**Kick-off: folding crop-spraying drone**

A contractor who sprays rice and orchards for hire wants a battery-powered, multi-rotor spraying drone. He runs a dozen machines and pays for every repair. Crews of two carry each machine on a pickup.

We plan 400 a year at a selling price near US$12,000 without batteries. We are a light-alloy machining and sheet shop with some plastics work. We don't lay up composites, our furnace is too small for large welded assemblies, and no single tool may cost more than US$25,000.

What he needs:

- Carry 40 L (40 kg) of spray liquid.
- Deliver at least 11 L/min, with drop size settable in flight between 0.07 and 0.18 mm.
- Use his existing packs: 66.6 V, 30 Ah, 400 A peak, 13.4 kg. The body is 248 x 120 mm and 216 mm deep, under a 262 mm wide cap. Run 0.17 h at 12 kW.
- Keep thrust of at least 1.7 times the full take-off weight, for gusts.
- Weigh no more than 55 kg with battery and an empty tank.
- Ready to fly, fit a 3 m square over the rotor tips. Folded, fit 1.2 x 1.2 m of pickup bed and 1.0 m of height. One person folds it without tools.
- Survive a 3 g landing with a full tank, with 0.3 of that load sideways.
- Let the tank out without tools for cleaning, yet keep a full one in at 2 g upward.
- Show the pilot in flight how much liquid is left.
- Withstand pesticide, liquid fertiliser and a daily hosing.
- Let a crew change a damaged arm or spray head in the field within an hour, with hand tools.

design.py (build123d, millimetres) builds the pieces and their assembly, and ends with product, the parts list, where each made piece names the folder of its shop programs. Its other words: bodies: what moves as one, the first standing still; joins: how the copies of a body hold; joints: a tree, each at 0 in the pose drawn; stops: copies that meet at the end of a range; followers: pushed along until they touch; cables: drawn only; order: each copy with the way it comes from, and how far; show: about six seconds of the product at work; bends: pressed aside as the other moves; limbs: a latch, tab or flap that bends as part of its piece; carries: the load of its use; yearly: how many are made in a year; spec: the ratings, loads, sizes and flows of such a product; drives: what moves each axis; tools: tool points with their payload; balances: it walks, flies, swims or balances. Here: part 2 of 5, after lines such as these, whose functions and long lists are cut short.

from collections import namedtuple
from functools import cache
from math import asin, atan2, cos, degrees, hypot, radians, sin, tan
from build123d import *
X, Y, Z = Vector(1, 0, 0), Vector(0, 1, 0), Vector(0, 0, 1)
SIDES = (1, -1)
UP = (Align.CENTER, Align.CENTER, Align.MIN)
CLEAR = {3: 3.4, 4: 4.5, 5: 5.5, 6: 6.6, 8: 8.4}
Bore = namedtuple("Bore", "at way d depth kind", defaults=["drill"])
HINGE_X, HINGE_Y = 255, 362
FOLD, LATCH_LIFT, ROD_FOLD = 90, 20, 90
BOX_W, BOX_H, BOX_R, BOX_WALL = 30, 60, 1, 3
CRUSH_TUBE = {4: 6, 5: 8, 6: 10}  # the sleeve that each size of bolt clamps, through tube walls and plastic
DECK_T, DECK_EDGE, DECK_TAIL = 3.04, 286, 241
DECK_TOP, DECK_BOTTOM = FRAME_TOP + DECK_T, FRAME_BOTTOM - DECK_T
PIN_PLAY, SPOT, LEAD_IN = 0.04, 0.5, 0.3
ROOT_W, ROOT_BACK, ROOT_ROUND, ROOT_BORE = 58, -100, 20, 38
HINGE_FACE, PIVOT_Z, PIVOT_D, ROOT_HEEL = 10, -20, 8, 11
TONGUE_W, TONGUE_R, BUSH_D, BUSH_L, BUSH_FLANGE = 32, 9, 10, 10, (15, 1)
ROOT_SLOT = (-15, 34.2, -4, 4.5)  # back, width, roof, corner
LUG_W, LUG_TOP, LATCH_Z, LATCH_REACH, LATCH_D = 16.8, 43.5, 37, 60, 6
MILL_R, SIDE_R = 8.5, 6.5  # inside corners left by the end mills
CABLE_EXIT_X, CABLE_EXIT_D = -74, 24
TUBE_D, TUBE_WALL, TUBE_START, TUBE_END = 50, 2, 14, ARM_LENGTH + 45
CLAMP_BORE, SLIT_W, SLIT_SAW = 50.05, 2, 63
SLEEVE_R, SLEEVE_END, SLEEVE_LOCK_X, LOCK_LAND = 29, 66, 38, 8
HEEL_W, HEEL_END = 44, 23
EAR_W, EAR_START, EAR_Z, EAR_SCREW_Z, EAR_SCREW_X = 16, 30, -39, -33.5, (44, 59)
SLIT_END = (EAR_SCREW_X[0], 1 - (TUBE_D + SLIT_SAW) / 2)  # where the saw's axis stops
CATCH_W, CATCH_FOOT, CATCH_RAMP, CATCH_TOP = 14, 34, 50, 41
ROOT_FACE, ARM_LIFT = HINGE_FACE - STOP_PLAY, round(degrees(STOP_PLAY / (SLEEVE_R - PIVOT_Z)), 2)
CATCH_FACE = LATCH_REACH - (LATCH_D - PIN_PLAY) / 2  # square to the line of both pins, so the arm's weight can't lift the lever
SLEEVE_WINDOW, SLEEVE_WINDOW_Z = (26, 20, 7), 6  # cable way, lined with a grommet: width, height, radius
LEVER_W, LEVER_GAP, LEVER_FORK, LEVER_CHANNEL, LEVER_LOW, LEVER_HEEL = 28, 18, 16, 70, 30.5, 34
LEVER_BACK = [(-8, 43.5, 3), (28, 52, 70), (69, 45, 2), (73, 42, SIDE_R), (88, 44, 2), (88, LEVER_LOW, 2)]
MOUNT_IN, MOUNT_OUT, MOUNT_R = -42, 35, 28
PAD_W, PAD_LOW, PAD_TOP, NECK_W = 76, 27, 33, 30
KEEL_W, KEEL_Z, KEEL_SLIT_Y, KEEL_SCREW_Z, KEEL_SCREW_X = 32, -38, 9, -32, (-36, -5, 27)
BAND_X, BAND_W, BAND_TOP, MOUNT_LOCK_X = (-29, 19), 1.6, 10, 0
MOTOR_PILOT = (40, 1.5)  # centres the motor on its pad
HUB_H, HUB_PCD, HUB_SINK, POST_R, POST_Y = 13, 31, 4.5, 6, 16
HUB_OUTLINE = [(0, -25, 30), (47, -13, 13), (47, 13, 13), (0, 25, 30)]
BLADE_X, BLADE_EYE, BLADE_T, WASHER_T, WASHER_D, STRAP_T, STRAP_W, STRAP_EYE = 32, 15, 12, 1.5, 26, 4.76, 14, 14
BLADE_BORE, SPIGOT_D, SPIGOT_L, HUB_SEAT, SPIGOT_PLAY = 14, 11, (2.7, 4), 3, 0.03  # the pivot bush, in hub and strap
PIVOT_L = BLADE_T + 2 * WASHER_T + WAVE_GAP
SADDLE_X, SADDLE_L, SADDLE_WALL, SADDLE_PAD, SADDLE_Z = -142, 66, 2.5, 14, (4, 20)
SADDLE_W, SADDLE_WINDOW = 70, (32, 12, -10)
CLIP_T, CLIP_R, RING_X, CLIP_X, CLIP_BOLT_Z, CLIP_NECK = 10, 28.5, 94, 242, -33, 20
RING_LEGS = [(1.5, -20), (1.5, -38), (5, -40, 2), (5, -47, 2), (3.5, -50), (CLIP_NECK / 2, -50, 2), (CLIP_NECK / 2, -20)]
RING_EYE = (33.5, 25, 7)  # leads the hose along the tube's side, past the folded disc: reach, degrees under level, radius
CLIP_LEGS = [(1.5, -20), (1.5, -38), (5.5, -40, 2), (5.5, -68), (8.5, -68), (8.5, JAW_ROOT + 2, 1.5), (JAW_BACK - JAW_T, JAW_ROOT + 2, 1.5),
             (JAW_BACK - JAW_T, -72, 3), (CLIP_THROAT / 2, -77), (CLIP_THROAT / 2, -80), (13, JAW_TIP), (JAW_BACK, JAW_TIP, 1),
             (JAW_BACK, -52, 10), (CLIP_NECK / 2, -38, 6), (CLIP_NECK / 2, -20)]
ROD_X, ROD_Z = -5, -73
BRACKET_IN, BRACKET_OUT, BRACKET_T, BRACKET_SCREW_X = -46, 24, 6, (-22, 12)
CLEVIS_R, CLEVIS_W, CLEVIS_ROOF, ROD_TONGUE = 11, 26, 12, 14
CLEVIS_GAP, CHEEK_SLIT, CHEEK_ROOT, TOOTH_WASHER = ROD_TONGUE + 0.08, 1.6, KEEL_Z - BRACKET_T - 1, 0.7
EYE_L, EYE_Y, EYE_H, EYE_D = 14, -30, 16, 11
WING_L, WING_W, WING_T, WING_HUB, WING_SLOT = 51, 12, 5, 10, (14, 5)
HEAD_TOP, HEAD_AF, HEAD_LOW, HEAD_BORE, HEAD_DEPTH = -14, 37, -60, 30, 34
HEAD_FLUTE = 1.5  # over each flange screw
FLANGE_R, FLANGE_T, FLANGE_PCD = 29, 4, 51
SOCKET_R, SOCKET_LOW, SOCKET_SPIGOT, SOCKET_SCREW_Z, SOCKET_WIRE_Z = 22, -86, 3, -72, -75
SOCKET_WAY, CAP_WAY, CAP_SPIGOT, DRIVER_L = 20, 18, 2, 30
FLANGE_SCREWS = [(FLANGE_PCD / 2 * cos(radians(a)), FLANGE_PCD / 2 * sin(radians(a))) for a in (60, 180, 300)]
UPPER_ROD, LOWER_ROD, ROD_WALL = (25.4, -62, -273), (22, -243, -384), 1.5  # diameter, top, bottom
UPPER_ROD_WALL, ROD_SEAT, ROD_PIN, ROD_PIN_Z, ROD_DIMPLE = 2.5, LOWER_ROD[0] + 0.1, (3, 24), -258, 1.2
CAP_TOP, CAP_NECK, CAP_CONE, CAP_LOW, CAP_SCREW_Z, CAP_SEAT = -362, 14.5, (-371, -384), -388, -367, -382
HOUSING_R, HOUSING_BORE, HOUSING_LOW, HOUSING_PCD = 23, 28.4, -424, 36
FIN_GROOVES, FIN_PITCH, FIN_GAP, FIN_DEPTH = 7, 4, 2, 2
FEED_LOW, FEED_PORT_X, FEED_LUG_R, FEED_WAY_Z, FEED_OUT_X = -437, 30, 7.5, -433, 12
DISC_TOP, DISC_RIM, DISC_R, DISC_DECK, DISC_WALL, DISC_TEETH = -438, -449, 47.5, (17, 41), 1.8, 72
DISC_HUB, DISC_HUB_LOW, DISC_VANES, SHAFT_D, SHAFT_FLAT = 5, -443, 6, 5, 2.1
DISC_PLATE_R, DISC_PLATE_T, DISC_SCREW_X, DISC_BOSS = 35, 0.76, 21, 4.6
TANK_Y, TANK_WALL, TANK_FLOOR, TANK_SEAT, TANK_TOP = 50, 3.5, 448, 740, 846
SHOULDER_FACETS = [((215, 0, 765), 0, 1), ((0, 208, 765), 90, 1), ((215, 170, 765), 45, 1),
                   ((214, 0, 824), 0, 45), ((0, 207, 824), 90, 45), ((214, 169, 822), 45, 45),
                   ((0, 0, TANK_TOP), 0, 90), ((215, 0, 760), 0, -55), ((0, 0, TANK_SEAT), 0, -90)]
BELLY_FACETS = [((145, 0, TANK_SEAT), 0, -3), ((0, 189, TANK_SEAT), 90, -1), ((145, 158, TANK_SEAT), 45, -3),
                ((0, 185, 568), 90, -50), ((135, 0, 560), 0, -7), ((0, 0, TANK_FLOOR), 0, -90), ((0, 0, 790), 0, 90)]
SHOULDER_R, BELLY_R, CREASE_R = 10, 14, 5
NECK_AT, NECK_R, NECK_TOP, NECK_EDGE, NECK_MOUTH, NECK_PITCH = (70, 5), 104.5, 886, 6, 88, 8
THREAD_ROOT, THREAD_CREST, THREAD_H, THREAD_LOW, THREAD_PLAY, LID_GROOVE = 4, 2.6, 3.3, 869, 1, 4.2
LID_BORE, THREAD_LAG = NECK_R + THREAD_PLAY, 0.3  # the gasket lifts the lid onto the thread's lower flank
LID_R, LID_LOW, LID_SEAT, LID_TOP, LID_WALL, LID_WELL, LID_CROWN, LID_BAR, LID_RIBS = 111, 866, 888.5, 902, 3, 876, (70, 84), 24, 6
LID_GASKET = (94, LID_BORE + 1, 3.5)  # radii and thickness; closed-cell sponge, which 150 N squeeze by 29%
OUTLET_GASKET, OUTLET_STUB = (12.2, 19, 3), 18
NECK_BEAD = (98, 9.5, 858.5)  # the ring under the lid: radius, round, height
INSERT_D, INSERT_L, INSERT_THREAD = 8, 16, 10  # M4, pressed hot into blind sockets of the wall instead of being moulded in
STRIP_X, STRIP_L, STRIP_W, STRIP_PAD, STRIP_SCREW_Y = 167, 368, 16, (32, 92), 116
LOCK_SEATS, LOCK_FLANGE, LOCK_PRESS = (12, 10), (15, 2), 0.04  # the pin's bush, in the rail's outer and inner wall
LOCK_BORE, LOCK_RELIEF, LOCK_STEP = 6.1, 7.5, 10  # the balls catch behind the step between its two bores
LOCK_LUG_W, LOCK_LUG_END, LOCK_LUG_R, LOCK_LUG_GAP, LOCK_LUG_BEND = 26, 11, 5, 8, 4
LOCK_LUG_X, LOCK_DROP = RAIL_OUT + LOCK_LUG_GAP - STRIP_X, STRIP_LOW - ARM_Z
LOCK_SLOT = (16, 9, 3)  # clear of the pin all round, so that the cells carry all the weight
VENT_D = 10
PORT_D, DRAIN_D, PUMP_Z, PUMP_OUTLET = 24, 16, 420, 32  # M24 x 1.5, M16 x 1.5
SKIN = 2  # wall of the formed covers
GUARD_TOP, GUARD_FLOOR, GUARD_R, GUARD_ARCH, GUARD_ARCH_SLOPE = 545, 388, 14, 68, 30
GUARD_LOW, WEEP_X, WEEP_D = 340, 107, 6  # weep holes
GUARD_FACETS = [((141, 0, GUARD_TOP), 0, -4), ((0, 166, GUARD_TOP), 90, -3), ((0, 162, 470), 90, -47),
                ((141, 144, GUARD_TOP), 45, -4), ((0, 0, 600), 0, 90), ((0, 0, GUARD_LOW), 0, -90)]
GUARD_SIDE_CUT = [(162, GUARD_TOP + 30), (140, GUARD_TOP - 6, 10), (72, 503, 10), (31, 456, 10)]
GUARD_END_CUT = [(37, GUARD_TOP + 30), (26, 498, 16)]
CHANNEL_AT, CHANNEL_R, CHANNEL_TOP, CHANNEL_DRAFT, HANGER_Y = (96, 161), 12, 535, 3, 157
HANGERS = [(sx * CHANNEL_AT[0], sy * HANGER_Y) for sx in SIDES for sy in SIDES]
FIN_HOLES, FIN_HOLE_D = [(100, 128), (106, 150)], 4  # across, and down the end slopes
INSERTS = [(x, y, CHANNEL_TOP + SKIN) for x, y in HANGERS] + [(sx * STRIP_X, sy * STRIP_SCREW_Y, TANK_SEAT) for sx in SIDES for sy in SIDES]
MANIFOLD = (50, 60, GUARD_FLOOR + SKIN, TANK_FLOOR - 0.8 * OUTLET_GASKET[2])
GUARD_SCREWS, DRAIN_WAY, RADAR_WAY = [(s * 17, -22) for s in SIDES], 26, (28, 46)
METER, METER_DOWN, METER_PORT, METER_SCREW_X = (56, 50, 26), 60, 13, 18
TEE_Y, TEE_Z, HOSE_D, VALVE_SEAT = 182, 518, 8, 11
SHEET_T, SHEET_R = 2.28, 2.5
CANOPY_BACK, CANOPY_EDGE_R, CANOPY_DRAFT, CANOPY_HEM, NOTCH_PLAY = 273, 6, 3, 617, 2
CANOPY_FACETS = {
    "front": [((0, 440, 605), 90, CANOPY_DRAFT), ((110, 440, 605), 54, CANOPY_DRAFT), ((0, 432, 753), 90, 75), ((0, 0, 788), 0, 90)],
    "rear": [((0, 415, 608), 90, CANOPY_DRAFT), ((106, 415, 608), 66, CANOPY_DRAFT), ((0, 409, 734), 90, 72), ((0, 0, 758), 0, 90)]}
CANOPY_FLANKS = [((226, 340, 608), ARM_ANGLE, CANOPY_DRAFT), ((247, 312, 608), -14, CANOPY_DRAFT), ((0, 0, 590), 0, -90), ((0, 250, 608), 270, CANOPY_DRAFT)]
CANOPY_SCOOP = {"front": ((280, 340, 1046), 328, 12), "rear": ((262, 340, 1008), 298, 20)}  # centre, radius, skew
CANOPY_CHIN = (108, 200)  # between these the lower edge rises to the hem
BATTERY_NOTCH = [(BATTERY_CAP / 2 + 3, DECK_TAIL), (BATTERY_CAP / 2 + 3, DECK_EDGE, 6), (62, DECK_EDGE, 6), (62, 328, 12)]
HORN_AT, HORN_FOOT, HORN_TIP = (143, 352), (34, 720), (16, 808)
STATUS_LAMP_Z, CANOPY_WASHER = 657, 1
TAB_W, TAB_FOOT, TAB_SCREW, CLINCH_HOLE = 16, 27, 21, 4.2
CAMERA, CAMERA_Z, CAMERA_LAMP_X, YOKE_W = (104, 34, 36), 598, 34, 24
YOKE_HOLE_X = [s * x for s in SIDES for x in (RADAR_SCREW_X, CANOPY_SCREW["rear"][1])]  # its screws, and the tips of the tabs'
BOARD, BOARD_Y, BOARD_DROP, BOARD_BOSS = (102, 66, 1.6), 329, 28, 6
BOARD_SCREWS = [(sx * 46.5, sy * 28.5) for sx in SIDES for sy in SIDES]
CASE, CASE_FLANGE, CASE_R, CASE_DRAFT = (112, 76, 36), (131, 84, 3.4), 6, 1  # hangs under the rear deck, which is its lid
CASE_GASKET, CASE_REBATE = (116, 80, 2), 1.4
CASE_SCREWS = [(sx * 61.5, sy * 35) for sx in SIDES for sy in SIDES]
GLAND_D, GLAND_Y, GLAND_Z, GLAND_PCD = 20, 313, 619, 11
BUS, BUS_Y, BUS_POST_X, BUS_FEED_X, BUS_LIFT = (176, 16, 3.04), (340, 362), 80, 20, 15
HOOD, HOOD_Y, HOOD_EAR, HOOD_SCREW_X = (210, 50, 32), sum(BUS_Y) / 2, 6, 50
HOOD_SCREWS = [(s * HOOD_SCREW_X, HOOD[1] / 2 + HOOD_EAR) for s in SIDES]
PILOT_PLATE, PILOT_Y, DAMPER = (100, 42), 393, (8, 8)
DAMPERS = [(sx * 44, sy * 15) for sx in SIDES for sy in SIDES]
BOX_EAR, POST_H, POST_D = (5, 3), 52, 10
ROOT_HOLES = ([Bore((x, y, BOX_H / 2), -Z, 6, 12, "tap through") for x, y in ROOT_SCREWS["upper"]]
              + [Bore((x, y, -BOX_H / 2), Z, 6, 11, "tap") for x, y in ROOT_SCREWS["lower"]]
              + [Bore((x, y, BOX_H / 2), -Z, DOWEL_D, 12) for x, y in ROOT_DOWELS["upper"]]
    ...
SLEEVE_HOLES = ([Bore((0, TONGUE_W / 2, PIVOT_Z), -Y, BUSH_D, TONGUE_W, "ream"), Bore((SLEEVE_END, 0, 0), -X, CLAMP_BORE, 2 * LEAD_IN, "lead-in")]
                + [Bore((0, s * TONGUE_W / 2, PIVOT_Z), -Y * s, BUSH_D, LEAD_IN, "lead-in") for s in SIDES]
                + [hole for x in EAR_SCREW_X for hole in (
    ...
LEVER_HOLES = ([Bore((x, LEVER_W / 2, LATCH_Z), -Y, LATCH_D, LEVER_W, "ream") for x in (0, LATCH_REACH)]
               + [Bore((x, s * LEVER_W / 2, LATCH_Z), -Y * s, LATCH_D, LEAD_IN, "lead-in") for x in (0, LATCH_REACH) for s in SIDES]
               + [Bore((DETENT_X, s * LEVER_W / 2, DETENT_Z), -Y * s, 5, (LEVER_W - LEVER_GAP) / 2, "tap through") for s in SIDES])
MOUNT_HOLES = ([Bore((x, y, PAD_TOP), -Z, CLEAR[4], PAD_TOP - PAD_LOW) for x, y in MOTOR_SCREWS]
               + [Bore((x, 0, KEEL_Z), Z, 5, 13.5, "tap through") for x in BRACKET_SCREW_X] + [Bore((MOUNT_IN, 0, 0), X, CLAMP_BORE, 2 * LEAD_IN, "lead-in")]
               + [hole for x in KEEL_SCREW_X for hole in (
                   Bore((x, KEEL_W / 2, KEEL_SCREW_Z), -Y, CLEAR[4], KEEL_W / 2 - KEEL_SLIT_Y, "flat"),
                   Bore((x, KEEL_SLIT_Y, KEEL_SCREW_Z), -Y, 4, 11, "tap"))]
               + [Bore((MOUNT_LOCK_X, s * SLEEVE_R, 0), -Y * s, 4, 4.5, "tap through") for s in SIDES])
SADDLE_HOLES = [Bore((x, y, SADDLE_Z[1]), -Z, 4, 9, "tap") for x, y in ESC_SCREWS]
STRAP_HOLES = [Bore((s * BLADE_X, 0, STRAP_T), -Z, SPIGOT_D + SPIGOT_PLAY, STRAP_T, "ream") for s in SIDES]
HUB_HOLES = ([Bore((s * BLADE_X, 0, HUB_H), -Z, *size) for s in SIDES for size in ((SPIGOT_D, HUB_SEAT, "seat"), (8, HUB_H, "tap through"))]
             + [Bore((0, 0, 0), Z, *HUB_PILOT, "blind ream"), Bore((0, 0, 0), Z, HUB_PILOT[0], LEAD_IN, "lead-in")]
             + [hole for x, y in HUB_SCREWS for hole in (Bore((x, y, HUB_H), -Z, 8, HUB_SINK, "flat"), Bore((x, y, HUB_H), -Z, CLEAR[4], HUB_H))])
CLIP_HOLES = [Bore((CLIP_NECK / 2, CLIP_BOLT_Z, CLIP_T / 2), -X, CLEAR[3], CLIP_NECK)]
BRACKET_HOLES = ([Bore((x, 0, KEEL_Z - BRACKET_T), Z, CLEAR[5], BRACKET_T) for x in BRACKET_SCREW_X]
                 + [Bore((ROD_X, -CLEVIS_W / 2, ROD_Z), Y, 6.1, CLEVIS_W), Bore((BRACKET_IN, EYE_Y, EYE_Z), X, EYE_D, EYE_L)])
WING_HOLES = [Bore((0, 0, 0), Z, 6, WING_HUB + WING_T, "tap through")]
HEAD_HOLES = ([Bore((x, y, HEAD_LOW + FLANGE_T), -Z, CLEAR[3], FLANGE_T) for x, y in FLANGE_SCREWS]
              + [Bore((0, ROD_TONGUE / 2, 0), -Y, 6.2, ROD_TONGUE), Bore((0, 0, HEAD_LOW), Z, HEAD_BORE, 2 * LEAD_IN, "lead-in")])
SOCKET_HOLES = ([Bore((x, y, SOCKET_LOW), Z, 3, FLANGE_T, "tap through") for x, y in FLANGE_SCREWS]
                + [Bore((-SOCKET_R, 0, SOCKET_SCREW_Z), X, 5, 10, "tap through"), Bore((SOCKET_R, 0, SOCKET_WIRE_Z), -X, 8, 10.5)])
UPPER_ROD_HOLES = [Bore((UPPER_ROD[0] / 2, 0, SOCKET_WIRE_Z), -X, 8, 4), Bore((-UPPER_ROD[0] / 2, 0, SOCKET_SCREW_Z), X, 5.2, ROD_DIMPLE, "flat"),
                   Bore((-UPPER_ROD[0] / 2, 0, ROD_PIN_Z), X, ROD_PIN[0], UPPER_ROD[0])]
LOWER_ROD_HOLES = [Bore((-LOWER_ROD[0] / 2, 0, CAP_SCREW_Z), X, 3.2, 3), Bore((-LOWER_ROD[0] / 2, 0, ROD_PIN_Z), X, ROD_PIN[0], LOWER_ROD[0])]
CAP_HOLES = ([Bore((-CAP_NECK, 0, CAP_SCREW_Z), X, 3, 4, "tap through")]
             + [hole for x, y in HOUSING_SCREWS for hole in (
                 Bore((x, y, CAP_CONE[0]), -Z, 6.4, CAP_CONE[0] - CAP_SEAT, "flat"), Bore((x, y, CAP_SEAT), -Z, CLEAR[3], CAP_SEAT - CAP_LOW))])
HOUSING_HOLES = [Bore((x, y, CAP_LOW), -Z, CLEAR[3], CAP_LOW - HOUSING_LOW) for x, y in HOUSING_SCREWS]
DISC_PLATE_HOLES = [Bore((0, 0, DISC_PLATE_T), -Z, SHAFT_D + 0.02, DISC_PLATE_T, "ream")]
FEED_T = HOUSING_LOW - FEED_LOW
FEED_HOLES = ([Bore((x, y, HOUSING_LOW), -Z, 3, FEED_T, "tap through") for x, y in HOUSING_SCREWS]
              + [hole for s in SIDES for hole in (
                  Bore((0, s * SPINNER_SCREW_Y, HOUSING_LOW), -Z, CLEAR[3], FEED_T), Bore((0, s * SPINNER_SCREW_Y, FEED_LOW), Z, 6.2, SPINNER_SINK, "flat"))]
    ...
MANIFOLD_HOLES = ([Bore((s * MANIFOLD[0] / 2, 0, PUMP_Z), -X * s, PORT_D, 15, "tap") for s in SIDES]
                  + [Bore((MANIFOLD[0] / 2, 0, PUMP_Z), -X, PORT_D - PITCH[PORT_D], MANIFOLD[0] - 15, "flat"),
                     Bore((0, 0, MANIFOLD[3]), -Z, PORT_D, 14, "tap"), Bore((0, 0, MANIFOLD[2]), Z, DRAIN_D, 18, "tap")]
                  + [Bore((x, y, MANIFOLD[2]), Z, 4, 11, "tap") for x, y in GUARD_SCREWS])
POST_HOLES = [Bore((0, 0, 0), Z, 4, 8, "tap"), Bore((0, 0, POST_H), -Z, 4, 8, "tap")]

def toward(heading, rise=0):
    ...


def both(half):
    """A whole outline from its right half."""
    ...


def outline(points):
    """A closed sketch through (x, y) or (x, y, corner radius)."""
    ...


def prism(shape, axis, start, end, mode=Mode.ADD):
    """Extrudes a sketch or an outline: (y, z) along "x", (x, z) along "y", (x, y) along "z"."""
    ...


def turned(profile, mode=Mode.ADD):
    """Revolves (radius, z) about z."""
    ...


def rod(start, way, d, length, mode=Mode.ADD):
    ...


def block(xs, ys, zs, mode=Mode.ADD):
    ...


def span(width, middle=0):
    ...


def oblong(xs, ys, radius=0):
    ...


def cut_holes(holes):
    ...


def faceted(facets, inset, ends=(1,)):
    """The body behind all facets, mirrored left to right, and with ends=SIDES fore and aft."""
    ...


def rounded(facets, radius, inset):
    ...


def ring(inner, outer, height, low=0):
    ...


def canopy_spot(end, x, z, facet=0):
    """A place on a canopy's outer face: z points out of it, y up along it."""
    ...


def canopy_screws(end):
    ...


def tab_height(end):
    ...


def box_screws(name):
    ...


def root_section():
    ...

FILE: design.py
def make_arm_root():
    """Thrust presses the sleeve on its end face; folded, the sleeve's heel meets its underside."""
    top = BOX_H / 2
    back, width, roof, corner = ROOT_SLOT
    with BuildPart() as root:
        prism(root_section(), "x", ROOT_BACK, ROOT_FACE)
        prism([(ROOT_BACK, -top), (ROOT_FACE, -top, ROOT_HEEL), (ROOT_FACE, top), (LATCH_D, LUG_TOP, 6), (-LATCH_D, LUG_TOP, 6),
               (-2 * LATCH_D, top, MILL_R), (ROOT_BACK, top)], "y", *span(ROOT_W), Mode.INTERSECT)
        prism(oblong((back, HINGE_FACE + 2 * corner), span(width), corner), "z", -top, roof, Mode.SUBTRACT)
        cut_holes(ROOT_HOLES)
    return root.part


def sleeve_section(keel):
    with BuildSketch() as section:
        Circle(SLEEVE_R)
        add(outline(oblong(span(CATCH_W), (0, CATCH_TOP))))
        add(outline(oblong(span(keel), (EAR_Z, 0))))
        fillet([v for v in section.vertices() if abs(hypot(v.X, v.Y) - SLEEVE_R) < 0.01 and abs(v.Y) > 1], MILL_R)
        x, z, _ = toward(2 * degrees(atan2(LOCK_LAND / 2, SLEEVE_R))) * SLEEVE_R
        add(outline(both([(x, -z), (SLEEVE_R, -LOCK_LAND / 2), (SLEEVE_R, LOCK_LAND / 2), (x, z)])))  # flats under the lock screws
    return section.sketch


def make_arm_sleeve():
    heel, nose = -BOX_H / 2, -TONGUE_R
    width, height, corner = SLEEVE_WINDOW
    with BuildPart() as sleeve:
        prism(sleeve_section(HEEL_W), "x", HINGE_FACE, HEEL_END)
        prism(sleeve_section(EAR_W), "x", HEEL_END, SLEEVE_END)
        block((nose, HINGE_FACE), span(TONGUE_W), (heel, 0))
        prism([(nose, heel, TONGUE_R), (EAR_START, heel, SIDE_R), (EAR_START, EAR_Z, 2), (SLEEVE_END, EAR_Z), (SLEEVE_END, SLEEVE_R),
               (CATCH_FACE, SLEEVE_R, SIDE_R), (CATCH_FACE, CATCH_TOP, 1.5), (CATCH_RAMP, CATCH_TOP, 3), (CATCH_FOOT, SLEEVE_R, SIDE_R),
               (HINGE_FACE, SLEEVE_R), (HINGE_FACE, PIVOT_Z + TONGUE_R, SIDE_R), (nose, PIVOT_Z + TONGUE_R, TONGUE_R)],
              "y", *span(BOX_H), Mode.INTERSECT)
        rod((TUBE_START, 0, 0), X, CLAMP_BORE, SLEEVE_END, Mode.SUBTRACT)
        prism(oblong(span(width), span(height, SLEEVE_WINDOW_Z), corner), "x", HINGE_FACE, TUBE_START, Mode.SUBTRACT)
        with BuildSketch(Plane.XZ):
            with Locations((SLIT_END[0] + SLIT_SAW / 2, SLIT_END[1])):
                SlotCenterToCenter(SLIT_SAW, SLIT_SAW)
        extrude(amount=SLIT_W / 2, both=True, mode=Mode.SUBTRACT)
        cut_holes(SLEEVE_HOLES)
    return sleeve.part


def make_latch_lever():
    """Shut, its roof lies on the catch; open, its heel lies on the root."""
    def heel(z):
        lift = radians(LATCH_LIFT)
        return (BOX_H / 2 - LATCH_Z + (LATCH_Z - z) * cos(lift)) / sin(lift), z

    with BuildPart() as lever:
        prism([(*heel(LEVER_LOW), 4), heel(LEVER_HEEL)] + LEVER_BACK, "y", *span(LEVER_W))
        prism(oblong((-LEVER_W, LEVER_CHANNEL), span(LEVER_GAP), SIDE_R), "z", LEVER_LOW, CATCH_TOP, Mode.SUBTRACT)
        prism(oblong((-LEVER_W, LEVER_FORK), span(LEVER_GAP), SIDE_R), "z", CATCH_TOP, 2 * CATCH_TOP, Mode.SUBTRACT)
        cut_holes(LEVER_HOLES)
    return lever.part


def pin_profile(d, grip):
    """A headed pin, shank toward -z; a screw in its tip keeps it in."""
    r, head, length = (d - PIN_PLAY) / 2, d / 2 + 2, grip + 0.1
    return [(0, -length), (r - 0.4, -length), (r, 0.4 - length), (r, 0), (head, 0), (head, 1.5), (head - 1, 2.5), (0, 2.5)]


def pin_hole(d, grip):
    return Bore((0, 0, -grip - 0.1), Z, *((5, 10) if d == PIVOT_D else (4, 7.5)), "tap")


def pin(d, grip):
    with BuildPart() as part:
        turned(pin_profile(d, grip))
        cut_holes([pin_hole(d, grip)])
    return part.part


def make_hinge_pin():
    return pin(PIVOT_D, ROOT_W)


def make_latch_pin():
    return pin(LATCH_D, LEVER_W)


# ======================================================================== Arm
def mount_section(bore=CLAMP_BORE):
    with BuildSketch() as section:
        Circle(MOUNT_R)
        add(outline(both([(KEEL_W / 2, KEEL_Z, 1), (KEEL_W / 2, 0), (NECK_W / 2, 0), (NECK_W / 2, PAD_LOW, 1),
                          (PAD_W / 2, PAD_LOW, 1), (PAD_W / 2, PAD_TOP, 1)])))
        Rectangle(2 * SLEEVE_R, LOCK_LAND)
        Circle(bore / 2, mode=Mode.SUBTRACT)
    return section.sketch


def make_motor_mount():
    """Three bands clamp the tube; the motor stands on the pad, the rod hangs from the keel."""
    with BuildPart() as mount:
        prism(mount_section(), "x", MOUNT_IN, MOUNT_OUT)
        block((MOUNT_IN, MOUNT_OUT), span(SLIT_W, KEEL_SLIT_Y), (KEEL_Z, 0), Mode.SUBTRACT)
        for x in BAND_X:
            block(span(BAND_W, x), span(PAD_W), (KEEL_Z, BAND_TOP), Mode.SUBTRACT)
        rod((0, 0, PAD_TOP), -Z, *MOTOR_PILOT, Mode.SUBTRACT)
        cut_holes(MOUNT_HOLES)
    return mount.part


def saddle_section():
    inner, outer, (low, top) = TUBE_D / 2, TUBE_D / 2 + SADDLE_WALL, SADDLE_Z
    with BuildSketch() as section:
        Circle(outer)
        split(bisect_by=Plane.XZ)
        add(outline(both([(outer, 0), (SADDLE_W / 2, low + 2), (SADDLE_W / 2, top)])))
        Circle(inner, mode=Mode.SUBTRACT)
        add(outline(oblong(span(TUBE_D), (0, top))), mode=Mode.SUBTRACT)
    return section.sketch


def make_controller_saddle():
    length, height, z = SADDLE_WINDOW
    with BuildPart() as saddle:
        prism(saddle_section(), "x", *span(SADDLE_L, SADDLE_X))
        block(span(SADDLE_L - 2 * SADDLE_PAD, SADDLE_X), span(SADDLE_W), SADDLE_Z, Mode.SUBTRACT)
        with BuildSketch(Plane.XZ):
            with Locations((SADDLE_X, z)):
                SlotOverall(length, height)
        extrude(amount=SADDLE_W / 2, both=True, mode=Mode.SUBTRACT)
        cut_holes(SADDLE_HOLES)
    return saddle.part


def tube_clip(legs, eye=None):
    """A slit ring with two legs, drawn shut by a bolt; the hose runs between the legs, or through an eye."""
    with BuildPart() as clip:
        with BuildSketch():
            Circle(CLIP_R)
            add(outline(oblong(span(2 * legs[0][0]), (-2 * CLIP_R, 0))), mode=Mode.SUBTRACT)
            for side in SIDES:
                add(outline([(side * p[0], *p[1:]) for p in legs]))
            if eye:
                with Locations(toward(180 + eye[1]) * eye[0]):
                    Circle(eye[2])
                    Circle(HOSE_D / 2 + LEAD_IN, mode=Mode.SUBTRACT)
            Circle(TUBE_D / 2, mode=Mode.SUBTRACT)
            with Locations((0, ROD_Z)):
                Circle(LOWER_ROD[0] / 2 + 0.1, mode=Mode.SUBTRACT)
        extrude(amount=CLIP_T)
        cut_holes(CLIP_HOLES)
    return clip.part


def make_hose_ring():
    return tube_clip(RING_LEGS, RING_EYE)


def make_rod_clip():
    return tube_clip(CLIP_LEGS)


def make_rotor_hub():
    """The post in its middle stops the blades, and stays just short of the strap."""
    with BuildPart() as hub:
        prism(both(HUB_OUTLINE), "z", 0, HUB_H)
        with BuildSketch(Plane.XY.offset(HUB_H)):
            SlotCenterToCenter(2 * POST_Y, 2 * POST_R, rotation=90)
        extrude(amount=PIVOT_L - SPOT)
        cut_holes(HUB_HOLES)
    return hub.part


def make_hub_strap():
    with BuildPart() as strap:
        with BuildSketch() as plan:
            Rectangle(2 * BLADE_X, STRAP_W)
            with Locations(*both([(BLADE_X, 0)])):
                Circle(STRAP_EYE)
            fillet([v for v in plan.vertices() if abs(abs(v.Y) - STRAP_W / 2) < 0.01], 8)
        extrude(amount=STRAP_T)
        cut_holes(STRAP_HOLES)
    return strap.part


def pivot_profile():
    """The outside of the bush from the top; its lower shoulder is z = 0."""
    spigot, body, low, top = (SPIGOT_D - SPIGOT_PLAY) / 2, (BLADE_BORE - PIN_PLAY) / 2, -SPIGOT_L[0], PIVOT_L + SPIGOT_L[1]
    return [(spigot - LEAD_IN, top), (spigot, top - LEAD_IN), (spigot, PIVOT_L), (body, PIVOT_L),
            (body, 0), (spigot, 0), (spigot, low + LEAD_IN), (spigot - LEAD_IN, low)]

def make_pivot_bush():
    """The blade turns on it. Its spigots take the blade's pull, 5.4 kN at 3200 rpm, in double shear at 69 MPa;
    the bolt, tightened to 22 N m, only clamps strap, bush and hub together."""
    outside = pivot_profile()
    return lathed(outside + [(CLEAR[8] / 2, outside[-1][1]), (CLEAR[8] / 2, outside[0][1])])


# ======================================================================== Spray rod and atomizer
def make_rod_bracket():
    """A saw cut frees one cheek, so that the lever closes it on the tongue with little force."""
    low, eye = KEEL_Z - BRACKET_T, span(EYE_H, EYE_Y)
    with BuildPart() as bracket:
        prism([(BRACKET_IN, KEEL_W / 2, 3), (BRACKET_IN, eye[0]), (BRACKET_IN + EYE_L, eye[0]), (BRACKET_IN + EYE_L, -KEEL_W / 2, SIDE_R),
               (BRACKET_OUT, -KEEL_W / 2, 3), (BRACKET_OUT, KEEL_W / 2, 3)], "z", low, KEEL_Z)
        block((BRACKET_IN, BRACKET_IN + EYE_L), (eye[0], eye[1] - 0.5), (KEEL_Z - EYE_H, low))
        block(span(2 * CLEVIS_R, ROD_X), span(CLEVIS_W), (ROD_Z, low))
        rod((ROD_X, -CLEVIS_W / 2, ROD_Z), Y, 2 * CLEVIS_R, CLEVIS_W)
        block(span(2 * CLEVIS_R, ROD_X), span(CLEVIS_GAP), (ROD_Z - CLEVIS_R, ROD_Z + CLEVIS_ROOF), Mode.SUBTRACT)
        block(span(2 * CLEVIS_R, ROD_X), (-CLEVIS_GAP / 2, CHEEK_SLIT - CLEVIS_GAP / 2), (ROD_Z, CHEEK_ROOT), Mode.SUBTRACT)
        cut_holes(BRACKET_HOLES)
    return bracket.part


def make_clamp_lever():
    """A lever nut: it squeezes the bracket's cheeks onto the rod's tongue, which then holds 10 N m; the folded rod asks 1.8.
    It sits opposite the hose eye, and turns all round."""
    with BuildPart() as lever:
        rod((0, 0, 0), Z, WING_W, WING_HUB)
        with BuildSketch(Plane.XY.offset(WING_HUB)):
            with Locations((WING_L / 2 - WING_W / 4, 0)):
                SlotOverall(WING_L + WING_W / 2, WING_W)
            with Locations((WING_L - 3.5 - WING_SLOT[0] / 2, 0)):
                SlotOverall(*WING_SLOT, mode=Mode.SUBTRACT)
        extrude(amount=WING_T)
        cut_holes(WING_HOLES)
    return lever.part


def make_rod_head():
    """The square corner of its tongue stops the hanging rod; the motor's driver lies in its bore."""
    with BuildPart() as head:
        rod((0, 0, HEAD_LOW), Z, 2 * FLANGE_R, FLANGE_T)
        with BuildSketch(Plane.XY.offset(HEAD_LOW)):
            RegularPolygon(HEAD_AF / 2, 6, major_radius=False, rotation=30)
            fillet(vertices(), 4)
        extrude(amount=HEAD_TOP - HEAD_LOW)
        for screw in FLANGE_SCREWS:
            axis = Vector(screw).normalized() * (HEAD_AF / 2 - HEAD_FLUTE + MILL_R)
            rod(axis + Z * (HEAD_LOW + FLANGE_T), Z, 2 * MILL_R, HEAD_TOP - HEAD_LOW, Mode.SUBTRACT)
        prism([(-CLEVIS_R, HEAD_TOP), (CLEVIS_R, HEAD_TOP), (CLEVIS_R, CLEVIS_ROOF), (-CLEVIS_R, CLEVIS_ROOF, CLEVIS_ROOF + 1)], "y", *span(ROD_TONGUE))
        rod((0, 0, HEAD_LOW), Z, HEAD_BORE, HEAD_DEPTH, Mode.SUBTRACT)
        cut_holes(HEAD_HOLES)
    return head.part


def socket_profiles():
    """The outside from the top, and the bore from below."""
    spigot, top, seat = HEAD_BORE / 2 - 0.05, HEAD_LOW + SOCKET_SPIGOT, UPPER_ROD[0] / 2 + 0.05
    return ([(spigot - 0.5, top), (spigot, top - 0.5), (spigot, HEAD_LOW), (SOCKET_R, HEAD_LOW), (SOCKET_R, SOCKET_LOW + FLANGE_T),
             (FLANGE_R, SOCKET_LOW + FLANGE_T), (FLANGE_R, SOCKET_LOW)],
            [(seat + 0.5, SOCKET_LOW), (seat, SOCKET_LOW + 0.5), (seat, UPPER_ROD[1]), (SOCKET_WAY / 2, UPPER_ROD[1]), (SOCKET_WAY / 2, top)])


def make_rod_socket():
    outside, bore = socket_profiles()
    with BuildPart() as socket:
        turned(outside + bore)
        cut_holes(SOCKET_HOLES)
    return socket.part


def rod_tube(size, bore, holes):
    """bore: its profile from below."""
    d, top, low = size
    with BuildPart() as tube:
        turned(bore + [(d / 2, top), (d / 2, low)])
        chamfer(tube.edges().filter_by(GeomType.CIRCLE).group_by(SortBy.RADIUS)[-1], SPOT)
        cut_holes(holes)
    return tube.part


def upper_rod_bore():
    d, top, low = UPPER_ROD
    seat, r = ROD_SEAT / 2, d / 2 - UPPER_ROD_WALL
    return [(seat + LEAD_IN, low), (seat, low + LEAD_IN), (seat, LOWER_ROD[1]), (r, LOWER_ROD[1]), (r, top)]


def make_upper_rod():
    """The lower rod is bonded against the shoulder of its bored seat, and pinned."""
    return rod_tube(UPPER_ROD, upper_rod_bore(), UPPER_ROD_HOLES)


def make_lower_rod():
    d, top, low = LOWER_ROD
    return rod_tube(LOWER_ROD, [(d / 2 - ROD_WALL, z) for z in (low, top)], LOWER_ROD_HOLES)


def cap_profiles():
    """The outside and the bore from the top, and the spigot from below."""
    seat, spigot, low = LOWER_ROD[0] / 2 + 0.05, HOUSING_BORE / 2 - 0.05, CAP_LOW - CAP_SPIGOT
    return ([(CAP_NECK - 1, CAP_TOP), (CAP_NECK, CAP_TOP - 1), (CAP_NECK, CAP_CONE[0]), (HOUSING_R, CAP_CONE[1]), (HOUSING_R, CAP_LOW)],
            [(seat + 0.5, CAP_TOP), (seat, CAP_TOP - 0.5), (seat, LOWER_ROD[2]), (CAP_WAY / 2, LOWER_ROD[2]), (CAP_WAY / 2, low)],
            [(spigot - 0.5, low), (spigot, low + 0.5), (spigot, CAP_LOW)])


def make_atomizer_cap():
    outside, bore, spigot = cap_profiles()
    with BuildPart() as cap:
        turned(outside + (bore + spigot)[::-1])
        cut_holes(CAP_HOLES)
    return cap.part


def fin_grooves():
    first = (CAP_LOW + HOUSING_LOW - (FIN_GROOVES - 1) * FIN_PITCH) / 2
    return [first + k * FIN_PITCH for k in range(FIN_GROOVES)]


def make_atomizer_housing():
    with BuildPart() as housing:
        turned(oblong((HOUSING_BORE / 2, HOUSING_R), (HOUSING_LOW, CAP_LOW)))
        chamfer(housing.edges().filter_by(GeomType.CIRCLE).group_by(SortBy.RADIUS)[0], 2 * LEAD_IN)
        for z in fin_grooves():
            turned(oblong((HOUSING_R - FIN_DEPTH, HOUSING_R), span(FIN_GAP, z)), Mode.SUBTRACT)
        cut_holes(HOUSING_HOLES)
    return housing.part


def make_feed_plate():
    """Carries the motor and its seal, and leads the liquid from the side lug to the disc's well."""
    with BuildPart() as plate:
        with BuildSketch(Plane.XY.offset(FEED_LOW)) as plan:
            Circle(HOUSING_R)
            add(outline(oblong((0, FEED_PORT_X + FEED_LUG_R), span(2 * FEED_LUG_R), 4)))
            fillet([v for v in plan.vertices() if abs(hypot(v.X, v.Y) - HOUSING_R) < 0.01 and v.X > 0], SIDE_R)
        extrude(amount=FEED_T)
        cut_holes(FEED_HOLES)
    return plate.part


def make_atomizer_disc():
    """A toothed cone on six vanes; the liquid falls between the vanes onto the plate below."""
    well, deck_r = DISC_DECK
    under = DISC_TOP - DISC_WALL
    with BuildPart() as disc:
        turned([(well, DISC_TOP), (deck_r, DISC_TOP, 3), (DISC_R - 1.2, DISC_RIM + 1), (DISC_R - 1.2, DISC_RIM),
                (DISC_R - 2.8, DISC_RIM), (deck_r - 1.1, under, 1.2), (well, under)])
        with BuildSketch(Plane.XY.offset(DISC_RIM)):
            Polygon(*[toward(180 * k / DISC_TEETH) * (DISC_R - k % 2) for k in range(2 * DISC_TEETH)], align=None)
            Circle(DISC_R - 2, mode=Mode.SUBTRACT)
        extrude(amount=1)
        turned([(0, DISC_TOP), (DISC_HUB, DISC_TOP), (DISC_HUB - 0.1, DISC_HUB_LOW), (0, DISC_HUB_LOW)])
        vane = prism(both([(0.7, DISC_HUB_LOW), (0.8, DISC_TOP)]), "x", DISC_HUB - 1, DISC_PLATE_R - 1, Mode.PRIVATE)
        with PolarLocations(0, DISC_VANES):
            add(vane)
        with Locations(*[(s * DISC_SCREW_X, 0, DISC_HUB_LOW) for s in SIDES]):
            Cone(DISC_BOSS / 2, DISC_BOSS / 2 + 0.1, under - DISC_HUB_LOW, align=UP)
            Cone(0.87, 0.83, 4, align=UP, mode=Mode.SUBTRACT)
        with BuildSketch(Plane.XY.offset(DISC_HUB_LOW)):
            Circle(SHAFT_D / 2 + 0.05)
            split(bisect_by=Plane.YZ.offset(SHAFT_FLAT + 0.05), keep=Keep.BOTTOM)
        extrude(amount=DISC_TOP - DISC_HUB_LOW, mode=Mode.SUBTRACT)
    return disc.part


def make_disc_plate():
    with BuildPart() as plate:
        Cylinder(DISC_PLATE_R, DISC_PLATE_T, align=UP)
        cut_holes(DISC_PLATE_HOLES + [Bore((s * DISC_SCREW_X, 0, 0), Z, 2.6, DISC_PLATE_T) for s in SIDES])
    return plate.part


# ======================================================================== Tank
@cache
def tank_body(inset):
    with BuildPart() as body:
        add(rounded(SHOULDER_FACETS, SHOULDER_R, inset))
        add(rounded(BELLY_FACETS, BELLY_R, inset))
        rod((*NECK_AT, NECK_TOP - inset), -Z, 2 * (NECK_R - inset), NECK_TOP - TANK_TOP + SHOULDER_R)
        fillet(body.edges().group_by(Axis.Z)[-1], NECK_EDGE - inset)
        for z in (TANK_SEAT + inset, TANK_TOP - inset):
            ledge = body.faces().filter_by(Plane.XY).filter_by_position(Axis.Z, z - 0.1, z + 0.1)[0]
            fillet(ledge.inner_wires()[0].edges(), CREASE_R + inset)
        with Locations((*NECK_AT, NECK_BEAD[2])):
            Torus(NECK_BEAD[0], NECK_BEAD[1] - inset)
        r, top = INSERT_D / 2 + inset, INSERT_L + inset
        socket = turned([(0, -INSERT_L), (r, -INSERT_L), (r, top, 3 + inset), (0, top)], Mode.PRIVATE)
        with Locations(*INSERTS):
            add(socket, mode=Mode.SUBTRACT)
        if inset:
            fillet(body.edges(Select.NEW), inset / 2)
    return body.part


def thread_turn(root, root_width, crest_width):
    """One turn of the lid's right-hand thread, from z = 0."""
    with BuildPart() as turn:
        with BuildLine() as helix:
            Helix(NECK_PITCH, NECK_PITCH, root)
        flank = [(root - SPOT, root_width / 2), (root + THREAD_H, crest_width / 2)]
        sweep(Plane.XZ * outline(flank + [(r, -z) for r, z in flank[::-1]]), path=helix.wire(), is_frenet=True)
    return turn.part


@cache
def tank_outside():
    with BuildPart() as body:
        add(tank_body(0))
        with Locations((*NECK_AT, THREAD_LOW)):
            add(thread_turn(NECK_R, THREAD_ROOT, THREAD_CREST), rotation=(0, 0, 90))
    return body.part


def make_tank():
    """Holds 41 L to the brim."""
    with BuildPart() as tank:
        add(tank_outside())
        add(tank_body(TANK_WALL), mode=Mode.SUBTRACT)
        rod((*NECK_AT, NECK_TOP), -Z, 2 * NECK_MOUTH, 2 * TANK_WALL, Mode.SUBTRACT)
        rod((0, 0, TANK_FLOOR), Z, PORT_D + 0.5, 2 * TANK_WALL, Mode.SUBTRACT)
    return tank.part


def make_seat_strip():
    """Screwed under the tank's shoulder, it spreads the weight from two load cells along the ledge.
    Two slotted lugs hang outside the rail and take the tank pins."""
    width, length = STRIP_PAD
    end, waist = STRIP_L / 2, STRIP_L / 2 - length
    half = [(width / 2, end, 6), (width / 2, waist, 6), (STRIP_W / 2, waist - STRIP_W / 2, 6)]
    with BuildPart() as strip:
        prism(both(half + [(x, -y, r) for x, y, r in half[::-1]]), "z", 0, DECK_T)
        face, low = LOCK_LUG_X + DECK_T, -LOCK_DROP - LOCK_LUG_END
        lug = [(0, 0), (LOCK_LUG_X, 0, LOCK_LUG_BEND), (LOCK_LUG_X, low), (face, low), (face, DECK_T, LOCK_LUG_BEND + DECK_T), (0, DECK_T)]
        for side in SIDES:
            prism(lug, "y", *span(LOCK_LUG_W, side * STRIP_SCREW_Y))
        fillet(strip.edges().filter_by(Axis.X).group_by(Axis.Z)[0], LOCK_LUG_R)
        with BuildSketch(Plane.YZ.offset(LOCK_LUG_X)):
            with Locations(*[(s * STRIP_SCREW_Y, -LOCK_DROP) for s in SIDES]):
                RectangleRounded(*LOCK_SLOT)
        extrude(amount=DECK_T, mode=Mode.SUBTRACT)
        cut_holes([Bore((0, s * STRIP_SCREW_Y, 0), Z, CLEAR[5], DECK_T) for s in SIDES])  # wide, for the tank's growth in the sun
    return strip.part


def lock_bush_profile():
    """Its outside, from the tip to the flange; z = 0 is the rail's outer face."""
    (outer, inner), (flange, t), seat = [(d + LOCK_PRESS) / 2 for d in LOCK_SEATS], LOCK_FLANGE, -BOX_WALL - 1
    return [(inner - LEAD_IN, -BOX_W), (inner, 2 * LEAD_IN - BOX_W), (inner, seat), (outer - LEAD_IN, seat), (outer, seat + 2 * LEAD_IN),
            (outer, 0), (flange / 2, 0), (flange / 2, t)]


def make_lock_bush():
    """Pressed through both walls of the rail, it takes a 6 mm ball-lock pin."""
    mouth = LOCK_FLANGE[1]
    with BuildPart() as bush:
        turned([(0, -BOX_W), *lock_bush_profile(), (0, mouth)])
        cut_holes([Bore((0, 0, mouth), -Z, LOCK_BORE, mouth + LOCK_STEP), Bore((0, 0, -BOX_W), Z, LOCK_RELIEF, BOX_W - LOCK_STEP, "flat"),
                   Bore((0, 0, mouth), -Z, LOCK_BORE, 2 * LEAD_IN, "lead-in")])
    return bush.part


@cache
def lid_moulding():
    """A skirt, and a sunk grip across its middle."""
    w, (inner, outer), shelf = LID_WALL, LID_CROWN, LID_SEAT + LID_WALL
    with BuildPart() as lid:
        turned([(0, LID_WELL), (inner - 2, LID_WELL, 2), (inner, LID_TOP), (outer, LID_TOP, 3), (outer + 2, shelf, 1), (LID_R - 0.4, shelf, 3),
                (LID_R, LID_LOW), (LID_BORE + 0.11, LID_LOW), (LID_BORE - 0.11, LID_SEAT), (outer - 0.5, LID_SEAT), (outer - 2.5, LID_TOP - w), (inner + 2.8, LID_TOP - w),
                (inner + 0.8, LID_WELL - w, 4), (0, LID_WELL - w)])
        for inset, mode in ((0, Mode.ADD), (w, Mode.SUBTRACT)):
            with BuildPart(mode=mode):
                prism(both([(LID_BAR / 2 - inset, LID_WELL - 1 - inset), (LID_BAR / 2 - 1 - inset, LID_TOP - inset)]), "x", *span(2 * outer))
                turned([(0, LID_LOW), (inner - 1.5 + 2 * inset, LID_LOW), (inner + 1.5 + 2 * inset, LID_TOP), (0, LID_TOP)], Mode.INTERSECT)
        with BuildPart(mode=Mode.PRIVATE) as rib:
            prism(both([(1.4, shelf - 1), (1.1, LID_TOP)]), "x", outer - 2, LID_R)
            prism([(outer + 0.5, shelf - 1), (LID_R - 2, shelf - 1), (LID_R - 5, LID_TOP, 3), (outer - 2, LID_TOP)], "y", -w, w, Mode.INTERSECT)
        with PolarLocations(0, LID_RIBS):
            add(rib.part)
        rod((0, 0, LID_TOP), -Z, VENT_D, w, Mode.SUBTRACT)
    return lid.part


def make_tank_lid():
    """Its thread runs out in the groove that keeps the gasket."""
    with BuildPart() as lid:
        add(lid_moulding())
        for turn in (-1, 0, 1, 2):
            with BuildPart(mode=Mode.SUBTRACT):
                with Locations((0, 0, THREAD_LOW + THREAD_LAG + turn * NECK_PITCH)):
                    add(thread_turn(LID_BORE, LID_GROOVE + 0.22, LID_GROOVE + 0.05), rotation=(0, 0, 90))
                split(bisect_by=Plane.XY.offset(LID_SEAT - 1), keep=Keep.BOTTOM)
        turned(oblong((NECK_R, LID_BORE + THREAD_H + 0.04), (LID_SEAT - LID_GROOVE, LID_SEAT)), Mode.SUBTRACT)
    return lid.part


def make_lid_gasket():
    return ring(*LID_GASKET)


def make_outlet_gasket():
    return ring(*OUTLET_GASKET)


def make_manifold():
    length, width, low, top = MANIFOLD
    with BuildPart() as manifold:
        block(span(length), span(width), (low, top))
        cut_holes(MANIFOLD_HOLES)
    return manifold.part


@cache
def guard_body(inset):
    slope = radians(GUARD_ARCH_SLOPE)
    x, z = GUARD_ARCH + inset * (1 / cos(slope) - tan(slope)), GUARD_FLOOR + inset
    with BuildPart() as body:
        add(rounded(GUARD_FACETS, GUARD_R, inset))
        prism(both([(x + 90 * tan(slope), z - 90), (x, z, 10 + inset)]), "y", -300, 300, Mode.SUBTRACT)
        fillet(body.edges(Select.NEW), GUARD_R / 2 - inset)
        r, top = CHANNEL_R + inset, CHANNEL_TOP + inset
        channel = turned([(0, GUARD_FLOOR), (r + (top - GUARD_FLOOR) * tan(radians(CHANNEL_DRAFT)), GUARD_FLOOR), (r, top, 3 + inset), (0, top)], Mode.PRIVATE)
        with GridLocations(2 * CHANNEL_AT[0], 2 * CHANNEL_AT[1], 2, 2):
            add(channel, mode=Mode.SUBTRACT)
        fillet(body.edges(Select.NEW), 3 - inset)
    return body.part


def make_pump_guard():
    """Hangs on four inserts of the tank, and carries manifold, pumps, meter and radar. Its two fins fend off knocks, and have weep holes."""
    with BuildPart() as guard:
        add(guard_body(0))
        add(guard_body(SKIN), mode=Mode.SUBTRACT)
        split(bisect_by=Plane.XY.offset(GUARD_TOP), keep=Keep.BOTTOM)
        prism(both(GUARD_SIDE_CUT), "x", -300, 300, Mode.SUBTRACT)
        prism(both(GUARD_END_CUT), "y", -300, 300, Mode.SUBTRACT)
        cut_holes(guard_holes())
    return guard.part


def guard_slope(down, end=1):
    """On an end slope of the guard; z points into the guard."""
    (x, y, z), heading, rise = GUARD_FACETS[2]
    return Plane(Vector(x, end * y, z) - toward(end * heading, rise + 90) * down, x_dir=X, z_dir=-toward(end * heading, rise))


def guard_holes():
    slanted = [(guard_slope(METER_DOWN), METER_SCREW_X, CLEAR[4])] + [(guard_slope(down, end), x, FIN_HOLE_D) for x, down in FIN_HOLES for end in SIDES]
    return ([Bore((x, y, GUARD_FLOOR), Z, CLEAR[4], SKIN) for x, y in GUARD_SCREWS] + [Bore((x, y, CHANNEL_TOP), Z, CLEAR[5], SKIN) for x, y in HANGERS]
            + [Bore(tuple(slope.origin + X * s * x), slope.z_dir, size, SKIN) for slope, x, size in slanted for s in SIDES]
            + [Bore((0, 0, GUARD_FLOOR), Z, DRAIN_WAY, SKIN), Bore((*RADAR_WAY, GUARD_FLOOR), Z, 12, SKIN)]
            + [Bore((s * WEEP_X, 0, GUARD_LOW), Z, WEEP_D, SKIN) for s in SIDES])


# ======================================================================== Canopies and electrics
@cache
def canopy_body(end, inset):
    (x, y, z), radius, skew = CANOPY_SCOOP[end]
    with BuildPart() as body:
        add(faceted(CANOPY_FACETS[end] + CANOPY_FLANKS, inset))
        for side in SIDES:
            with Locations(Plane((side * x, y, z), x_dir=Z, z_dir=toward(90 + side * skew))):
                Cylinder(radius + inset, 700, mode=Mode.SUBTRACT)
        fillet([e for e in body.edges() if e.center().Z > CANOPY_HEM and e.center().Y > CANOPY_BACK - 8], CANOPY_EDGE_R - inset)
        if end == "front":
            (foot, low), (tip, top) = HORN_FOOT, HORN_TIP
            horn = turned([(0, low), (foot - inset, low), (tip - 0.82 * inset, top - inset, 5 - inset), (0, top - inset)], Mode.PRIVATE)
            with Locations(*both([HORN_AT])):
                add(horn)
            fillet([e for f in body.faces().filter_by(GeomType.CONE) for e in f.edges().filter_by(GeomType.BSPLINE)], 5 + inset)
    return body.part


def canopy_holes(end):
    spots = [(p, 4) for p in canopy_screws(end)] + [(canopy_spot(end, 0, STATUS_LAMP_Z), 6)] * (end == "rear")
    return [Bore(tuple(p.origin), -p.z_dir, d, SKIN + 0.5) for p, d in spots]


def canopy_hem(end):
    return [(CANOPY_CHIN[0], CANOPY_FACETS[end][0][0][2]), (CANOPY_CHIN[1], CANOPY_HEM), (HINGE_X, CANOPY_HEM)]


def arm_notch():
    return both([(ROOT_W / 2 + NOTCH_PLAY, -2 * BOX_H), (ROOT_W / 2 + NOTCH_PLAY, BOX_H / 2 + NOTCH_PLAY, ROOT_ROUND + NOTCH_PLAY)])


def canopy(end):
    with BuildPart() as shell:
        add(canopy_body(end, 0))
        add(canopy_body(end, SKIN), mode=Mode.SUBTRACT)
        prism(both(canopy_hem(end) + [(HINGE_X, NECK_TOP)]), "y", CANOPY_BACK, 2 * CANOPY_BACK, Mode.INTERSECT)
        notch = prism(arm_notch(), "x", CABLE_EXIT_X, 0, Mode.PRIVATE)
        with Locations(*ARMS[:2]):
            add(notch, mode=Mode.SUBTRACT)
        if end == "rear":
            prism(both(BATTERY_NOTCH), "z", DECK_TOP, NECK_TOP, Mode.SUBTRACT)
        cut_holes(canopy_holes(end))
    return shell.part


def make_front_canopy():
    return canopy("front")


def make_rear_canopy():
    return canopy("rear")


def canopy_tab(end):
    """An angle with a clinch nut; its upright leans with the canopy's wall."""
    up, out, t = toward(180, 90 - CANOPY_DRAFT), toward(0, CANOPY_DRAFT), SHEET_T
    tip = up * (tab_height(end) + TAB_W / 2)
    inside = -t * tan(radians(45 + CANOPY_DRAFT / 2))
    with BuildPart() as tab:
        prism([(-TAB_FOOT, 0), (0, 0, SHEET_R + t), (tip.X, tip.Z), ((tip - out * t).X, (tip - out * t).Z), (inside, t, SHEET_R), (-TAB_FOOT, t)], "y", *span(TAB_W))
        cut_holes([Bore((-TAB_SCREW, 0, 0), Z, CLEAR[3], t), Bore(up * tab_height(end), -out, CLINCH_HOLE, t)])
    return tab.part


def make_front_tab():
    return canopy_tab("front")


def make_rear_tab():
    return canopy_tab("rear")


def make_camera_yoke():
    x, drop, t = CAMERA[0] / 2, DECK_BOTTOM - CAMERA_Z, SHEET_T
    low = -drop - YOKE_W / 2
    with BuildPart() as yoke:
        prism(both([(x, -t, SHEET_R), (x, low), (x + t, low), (x + t, 0, SHEET_R + t)]), "y", *span(YOKE_W))
        cut_holes([Bore((hole, 0, 0), -Z, CLEAR[4], t) for hole in YOKE_HOLE_X] + [Bore((s * x, 0, -drop), X * s, CLEAR[4], t) for s in SIDES])
    return yoke.part


def pilot_plate_taps():
    return [Bore((x, 0, DECK_T), -Z, 3, DECK_T, "tap through") for x, _ in box_screws("Flight controller")]


def make_controller_plate():
    with BuildPart() as plate:
        with BuildSketch():
            RectangleRounded(*PILOT_PLATE, 5)
            with Locations(*DAMPERS):
                Circle(CLEAR[3] / 2, mode=Mode.SUBTRACT)
        extrude(amount=DECK_T)
        cut_holes(pilot_plate_taps())
    return plate.part


def make_antenna_post():
    with BuildPart() as post:
        Cylinder(POST_D / 2, POST_H, align=UP)
        cut_holes(POST_HOLES)
    return post.part


def make_bus_bar():
    """48 mm2 of copper, fed near its middle: 90 A each way in hover."""
    with BuildPart() as bar:
        with BuildSketch():
            RectangleRounded(*BUS[:2], 3)
            with Locations((-BUS_POST_X, 0), (BUS_FEED_X, 0), (BUS_POST_X, 0)):
                Circle(CLEAR[5] / 2, mode=Mode.SUBTRACT)
        extrude(amount=BUS[2])
    return bar.part


def drafted_box(size, inset=0, mode=Mode.ADD):
    """The outside or inside of a moulded cover that is open at z = 0."""
    length, width, height = size
    with BuildPart() as box:
        with BuildSketch():
            RectangleRounded(length - 2 * inset, width - 2 * inset, CASE_R - inset)
        extrude(amount=height - inset, taper=CASE_DRAFT)
        fillet(box.edges().group_by(Axis.Z)[-1], SKIN + 1 - inset)
    add(box.part, mode=mode)


def hood_openings():
    """Where the leads, the decks' grommets and the socket's tail pass under the hood."""
    length, width, height = HOOD
    bar = BUS_Y[1] - HOOD_Y
    notch = both([(width / 2 - 2.4, 0), (width / 2 - 2.5, 2), (bar + 6.5, 2), (bar + 6, height - 5, 3), (bar - 6, height - 5, 3), (bar - 6.5, 2)])
    with BuildPart() as openings:
        for side in SIDES:
            prism(notch, "x", *span(2 * SKIN, side * (length / 2 - 1.5)))
        prism(both([(BUS_FEED_X + 9, 0), (BUS_FEED_X + 8.5, 7.5)]), "y", *span(2 * SKIN, 1.5 - width / 2))
    return openings.part

def make_bus_hood():
    """Roofs both bars and their lugs; a wall stands between the poles."""
    length, width, height = HOOD
    with BuildPart() as hood:
        drafted_box(HOOD)
        with BuildSketch():
            with Locations(*[(x, width / 2) for x, _ in HOOD_SCREWS]):
                SlotCenterToCenter(2 * HOOD_EAR, 2 * HOOD_EAR, rotation=90)
        extrude(amount=SKIN, taper=CASE_DRAFT)
        drafted_box(HOOD, SKIN, Mode.SUBTRACT)
        with BuildSketch(Plane.XY.offset(height - SKIN)):
            Rectangle(length - 10, SKIN)
        extrude(amount=BUS_LIFT / 2 + SKIN - height, taper=CASE_DRAFT)
        add(hood_openings(), mode=Mode.SUBTRACT)
        cut_holes([Bore((x, y, 0), Z, CLEAR[3], SKIN) for x, y in HOOD_SCREWS])
    return hood.part


@cache
def case_moulding():
    """Its flange is z = 0; it hangs upside down."""
    with BuildPart() as case:
        drafted_box(CASE)
        with BuildSketch():
            RectangleRounded(*CASE_FLANGE[:2], CASE_R)
        extrude(amount=CASE_FLANGE[2], taper=CASE_DRAFT)
        drafted_box(CASE, SKIN, Mode.SUBTRACT)
        with BuildSketch():
            RectangleRounded(*CASE_GASKET[:2], CASE_R + SKIN)
        extrude(amount=CASE_REBATE, taper=CASE_DRAFT, mode=Mode.SUBTRACT)
        with Locations(*[(x, y, BOARD_DROP) for x, y in BOARD_SCREWS]):
            Cone(3, 3.15, BOARD_BOSS, align=UP)
            Cone(1.15, 1.08, BOARD_BOSS, align=UP, mode=Mode.SUBTRACT)
        with Locations(*CASE_SCREWS):
            Cone(CLEAR[3] / 2, CLEAR[3] / 2 + 0.06, CASE_FLANGE[2], align=UP, mode=Mode.SUBTRACT)
    return case.part


def gland_holes():
    depth = DECK_BOTTOM - GLAND_Z
    x = CASE[0] / 2 - depth * tan(radians(CASE_DRAFT))
    return [Bore((s * x, BOARD_Y - GLAND_Y, depth), -toward(90 - 90 * s, CASE_DRAFT), GLAND_D, SKIN) for s in SIDES]


def make_board_case():
    """Four screws from below free it; it then hangs on its leads with plugs and fuses upward."""
    with BuildPart() as case:
        add(case_moulding())
        cut_holes(gland_holes())
    return case.part


def make_case_gasket():
    length, width, t = CASE_GASKET
    with BuildPart() as gasket:
        with BuildSketch():
            RectangleRounded(length - SPOT, width - SPOT, CASE_R + SKIN)
            RectangleRounded(CASE[0] - 2 * SKIN, CASE[1] - 2 * SKIN, CASE_R - SKIN, mode=Mode.SUBTRACT)
        extrude(amount=t)
    return gasket.part


def make_power_board():
    with BuildPart() as board:
        with BuildSketch():
            Rectangle(*BOARD[:2])
            with Locations(*BOARD_SCREWS):
                Circle(1.6, mode=Mode.SUBTRACT)
        extrude(amount=BOARD[2])
    return board.part


# ======================================================================== Standard parts
def hexagon(across, low, high, mode=Mode.ADD):
    prism([tuple(toward(a) * (across / 2 / cos(radians(30))))[:2] for a in range(0, 360, 60)], "z", low, high, mode)


@cache
def make_screw(name):
    """ISO 4762 cap, ISO 7380 button and ISO 4026 set screws."""
    standard, size = name.split(" M")
    d, length = map(int, size.split("x"))
    shank = [(0, -length), (d / 2 - 0.4, -length), (d / 2, 0.4 - length), (d / 2, 0)]
    with BuildPart() as screw:
        if standard == "ISO4762":
            head, key = {3: (5.5, 2.5), 4: (7, 3), 5: (8.5, 4), 6: (10, 5), 8: (13, 6)}[d]
            turned(shank + [(head / 2, 0), (head / 2, 0.9 * d), (0.45 * head, d), (0, d)])
            hexagon(key, 0.45 * d, d, Mode.SUBTRACT)
        elif standard == "ISO7380":
            head, key = {3: (5.7, 2), 4: (7.6, 2.5), 5: (9.5, 3), 6: (10.5, 4), 8: (14, 5)}[d]
            turned(shank + [(head / 2, 0), (head / 2, 0.08 * d), (0.45 * head, 0.22 * d), (0.24 * head, 0.55 * d), (0, 0.55 * d)])
            hexagon(key, 0.2 * d, d, Mode.SUBTRACT)
        else:
            turned(shank + [(0, 0)])
            hexagon(d / 2, -d / 2, 0, Mode.SUBTRACT)
    return screw.part


def make_tapping_screw(d, length):
    """Pan head, for plastics."""
    head, height = 0.95 * d, 0.83 * d
    with BuildPart() as screw:
        turned([(0, -length), (d / 10, -length), (d / 2, 0.8 * d - length), (d / 2, 0), (head, 0), (head, 0.58 * height), (0.66 * head, height), (0, height)])
        hexagon(0.7 * d, height / 2, height, Mode.SUBTRACT)
    return screw.part


@cache
def make_lock_nut(d):
    """ISO 10511."""
    across, flats, height = {3: (5.5, 2.4, 4), 4: (7, 3.2, 5), 5: (8, 4.7, 6.2), 6: (10, 5.2, 7)}[d]
    with BuildPart() as nut:
        hexagon(across, 0, flats)
        turned([(0, flats), (0.47 * across, flats), (0.4 * across, height), (0, height)])
        rod((0, 0, 0), Z, d, height, Mode.SUBTRACT)
    return nut.part


def lathed(profile):
    with BuildPart() as part:
        turned(profile)
    return part.part


def make_clinch_nut():
    return lathed([(1.5, -0.9), (CLINCH_HOLE / 2, -0.9), (CLINCH_HOLE / 2, 0), (3.15, 0), (3.15, 1.5), (1.5, 1.5)])


def make_hinge_bush():
    flange, t = BUSH_FLANGE
    return lathed([(PIVOT_D / 2 + 0.01, t - BUSH_L), (BUSH_D / 2 + 0.02, t - BUSH_L), (BUSH_D / 2 + 0.02, 0), (flange / 2, 0), (flange / 2, t), (PIVOT_D / 2 + 0.01, t)])


def make_crush_tube(bolt, length):
    return ring(bolt / 2 + 0.15, CRUSH_TUBE[bolt] / 2, length)
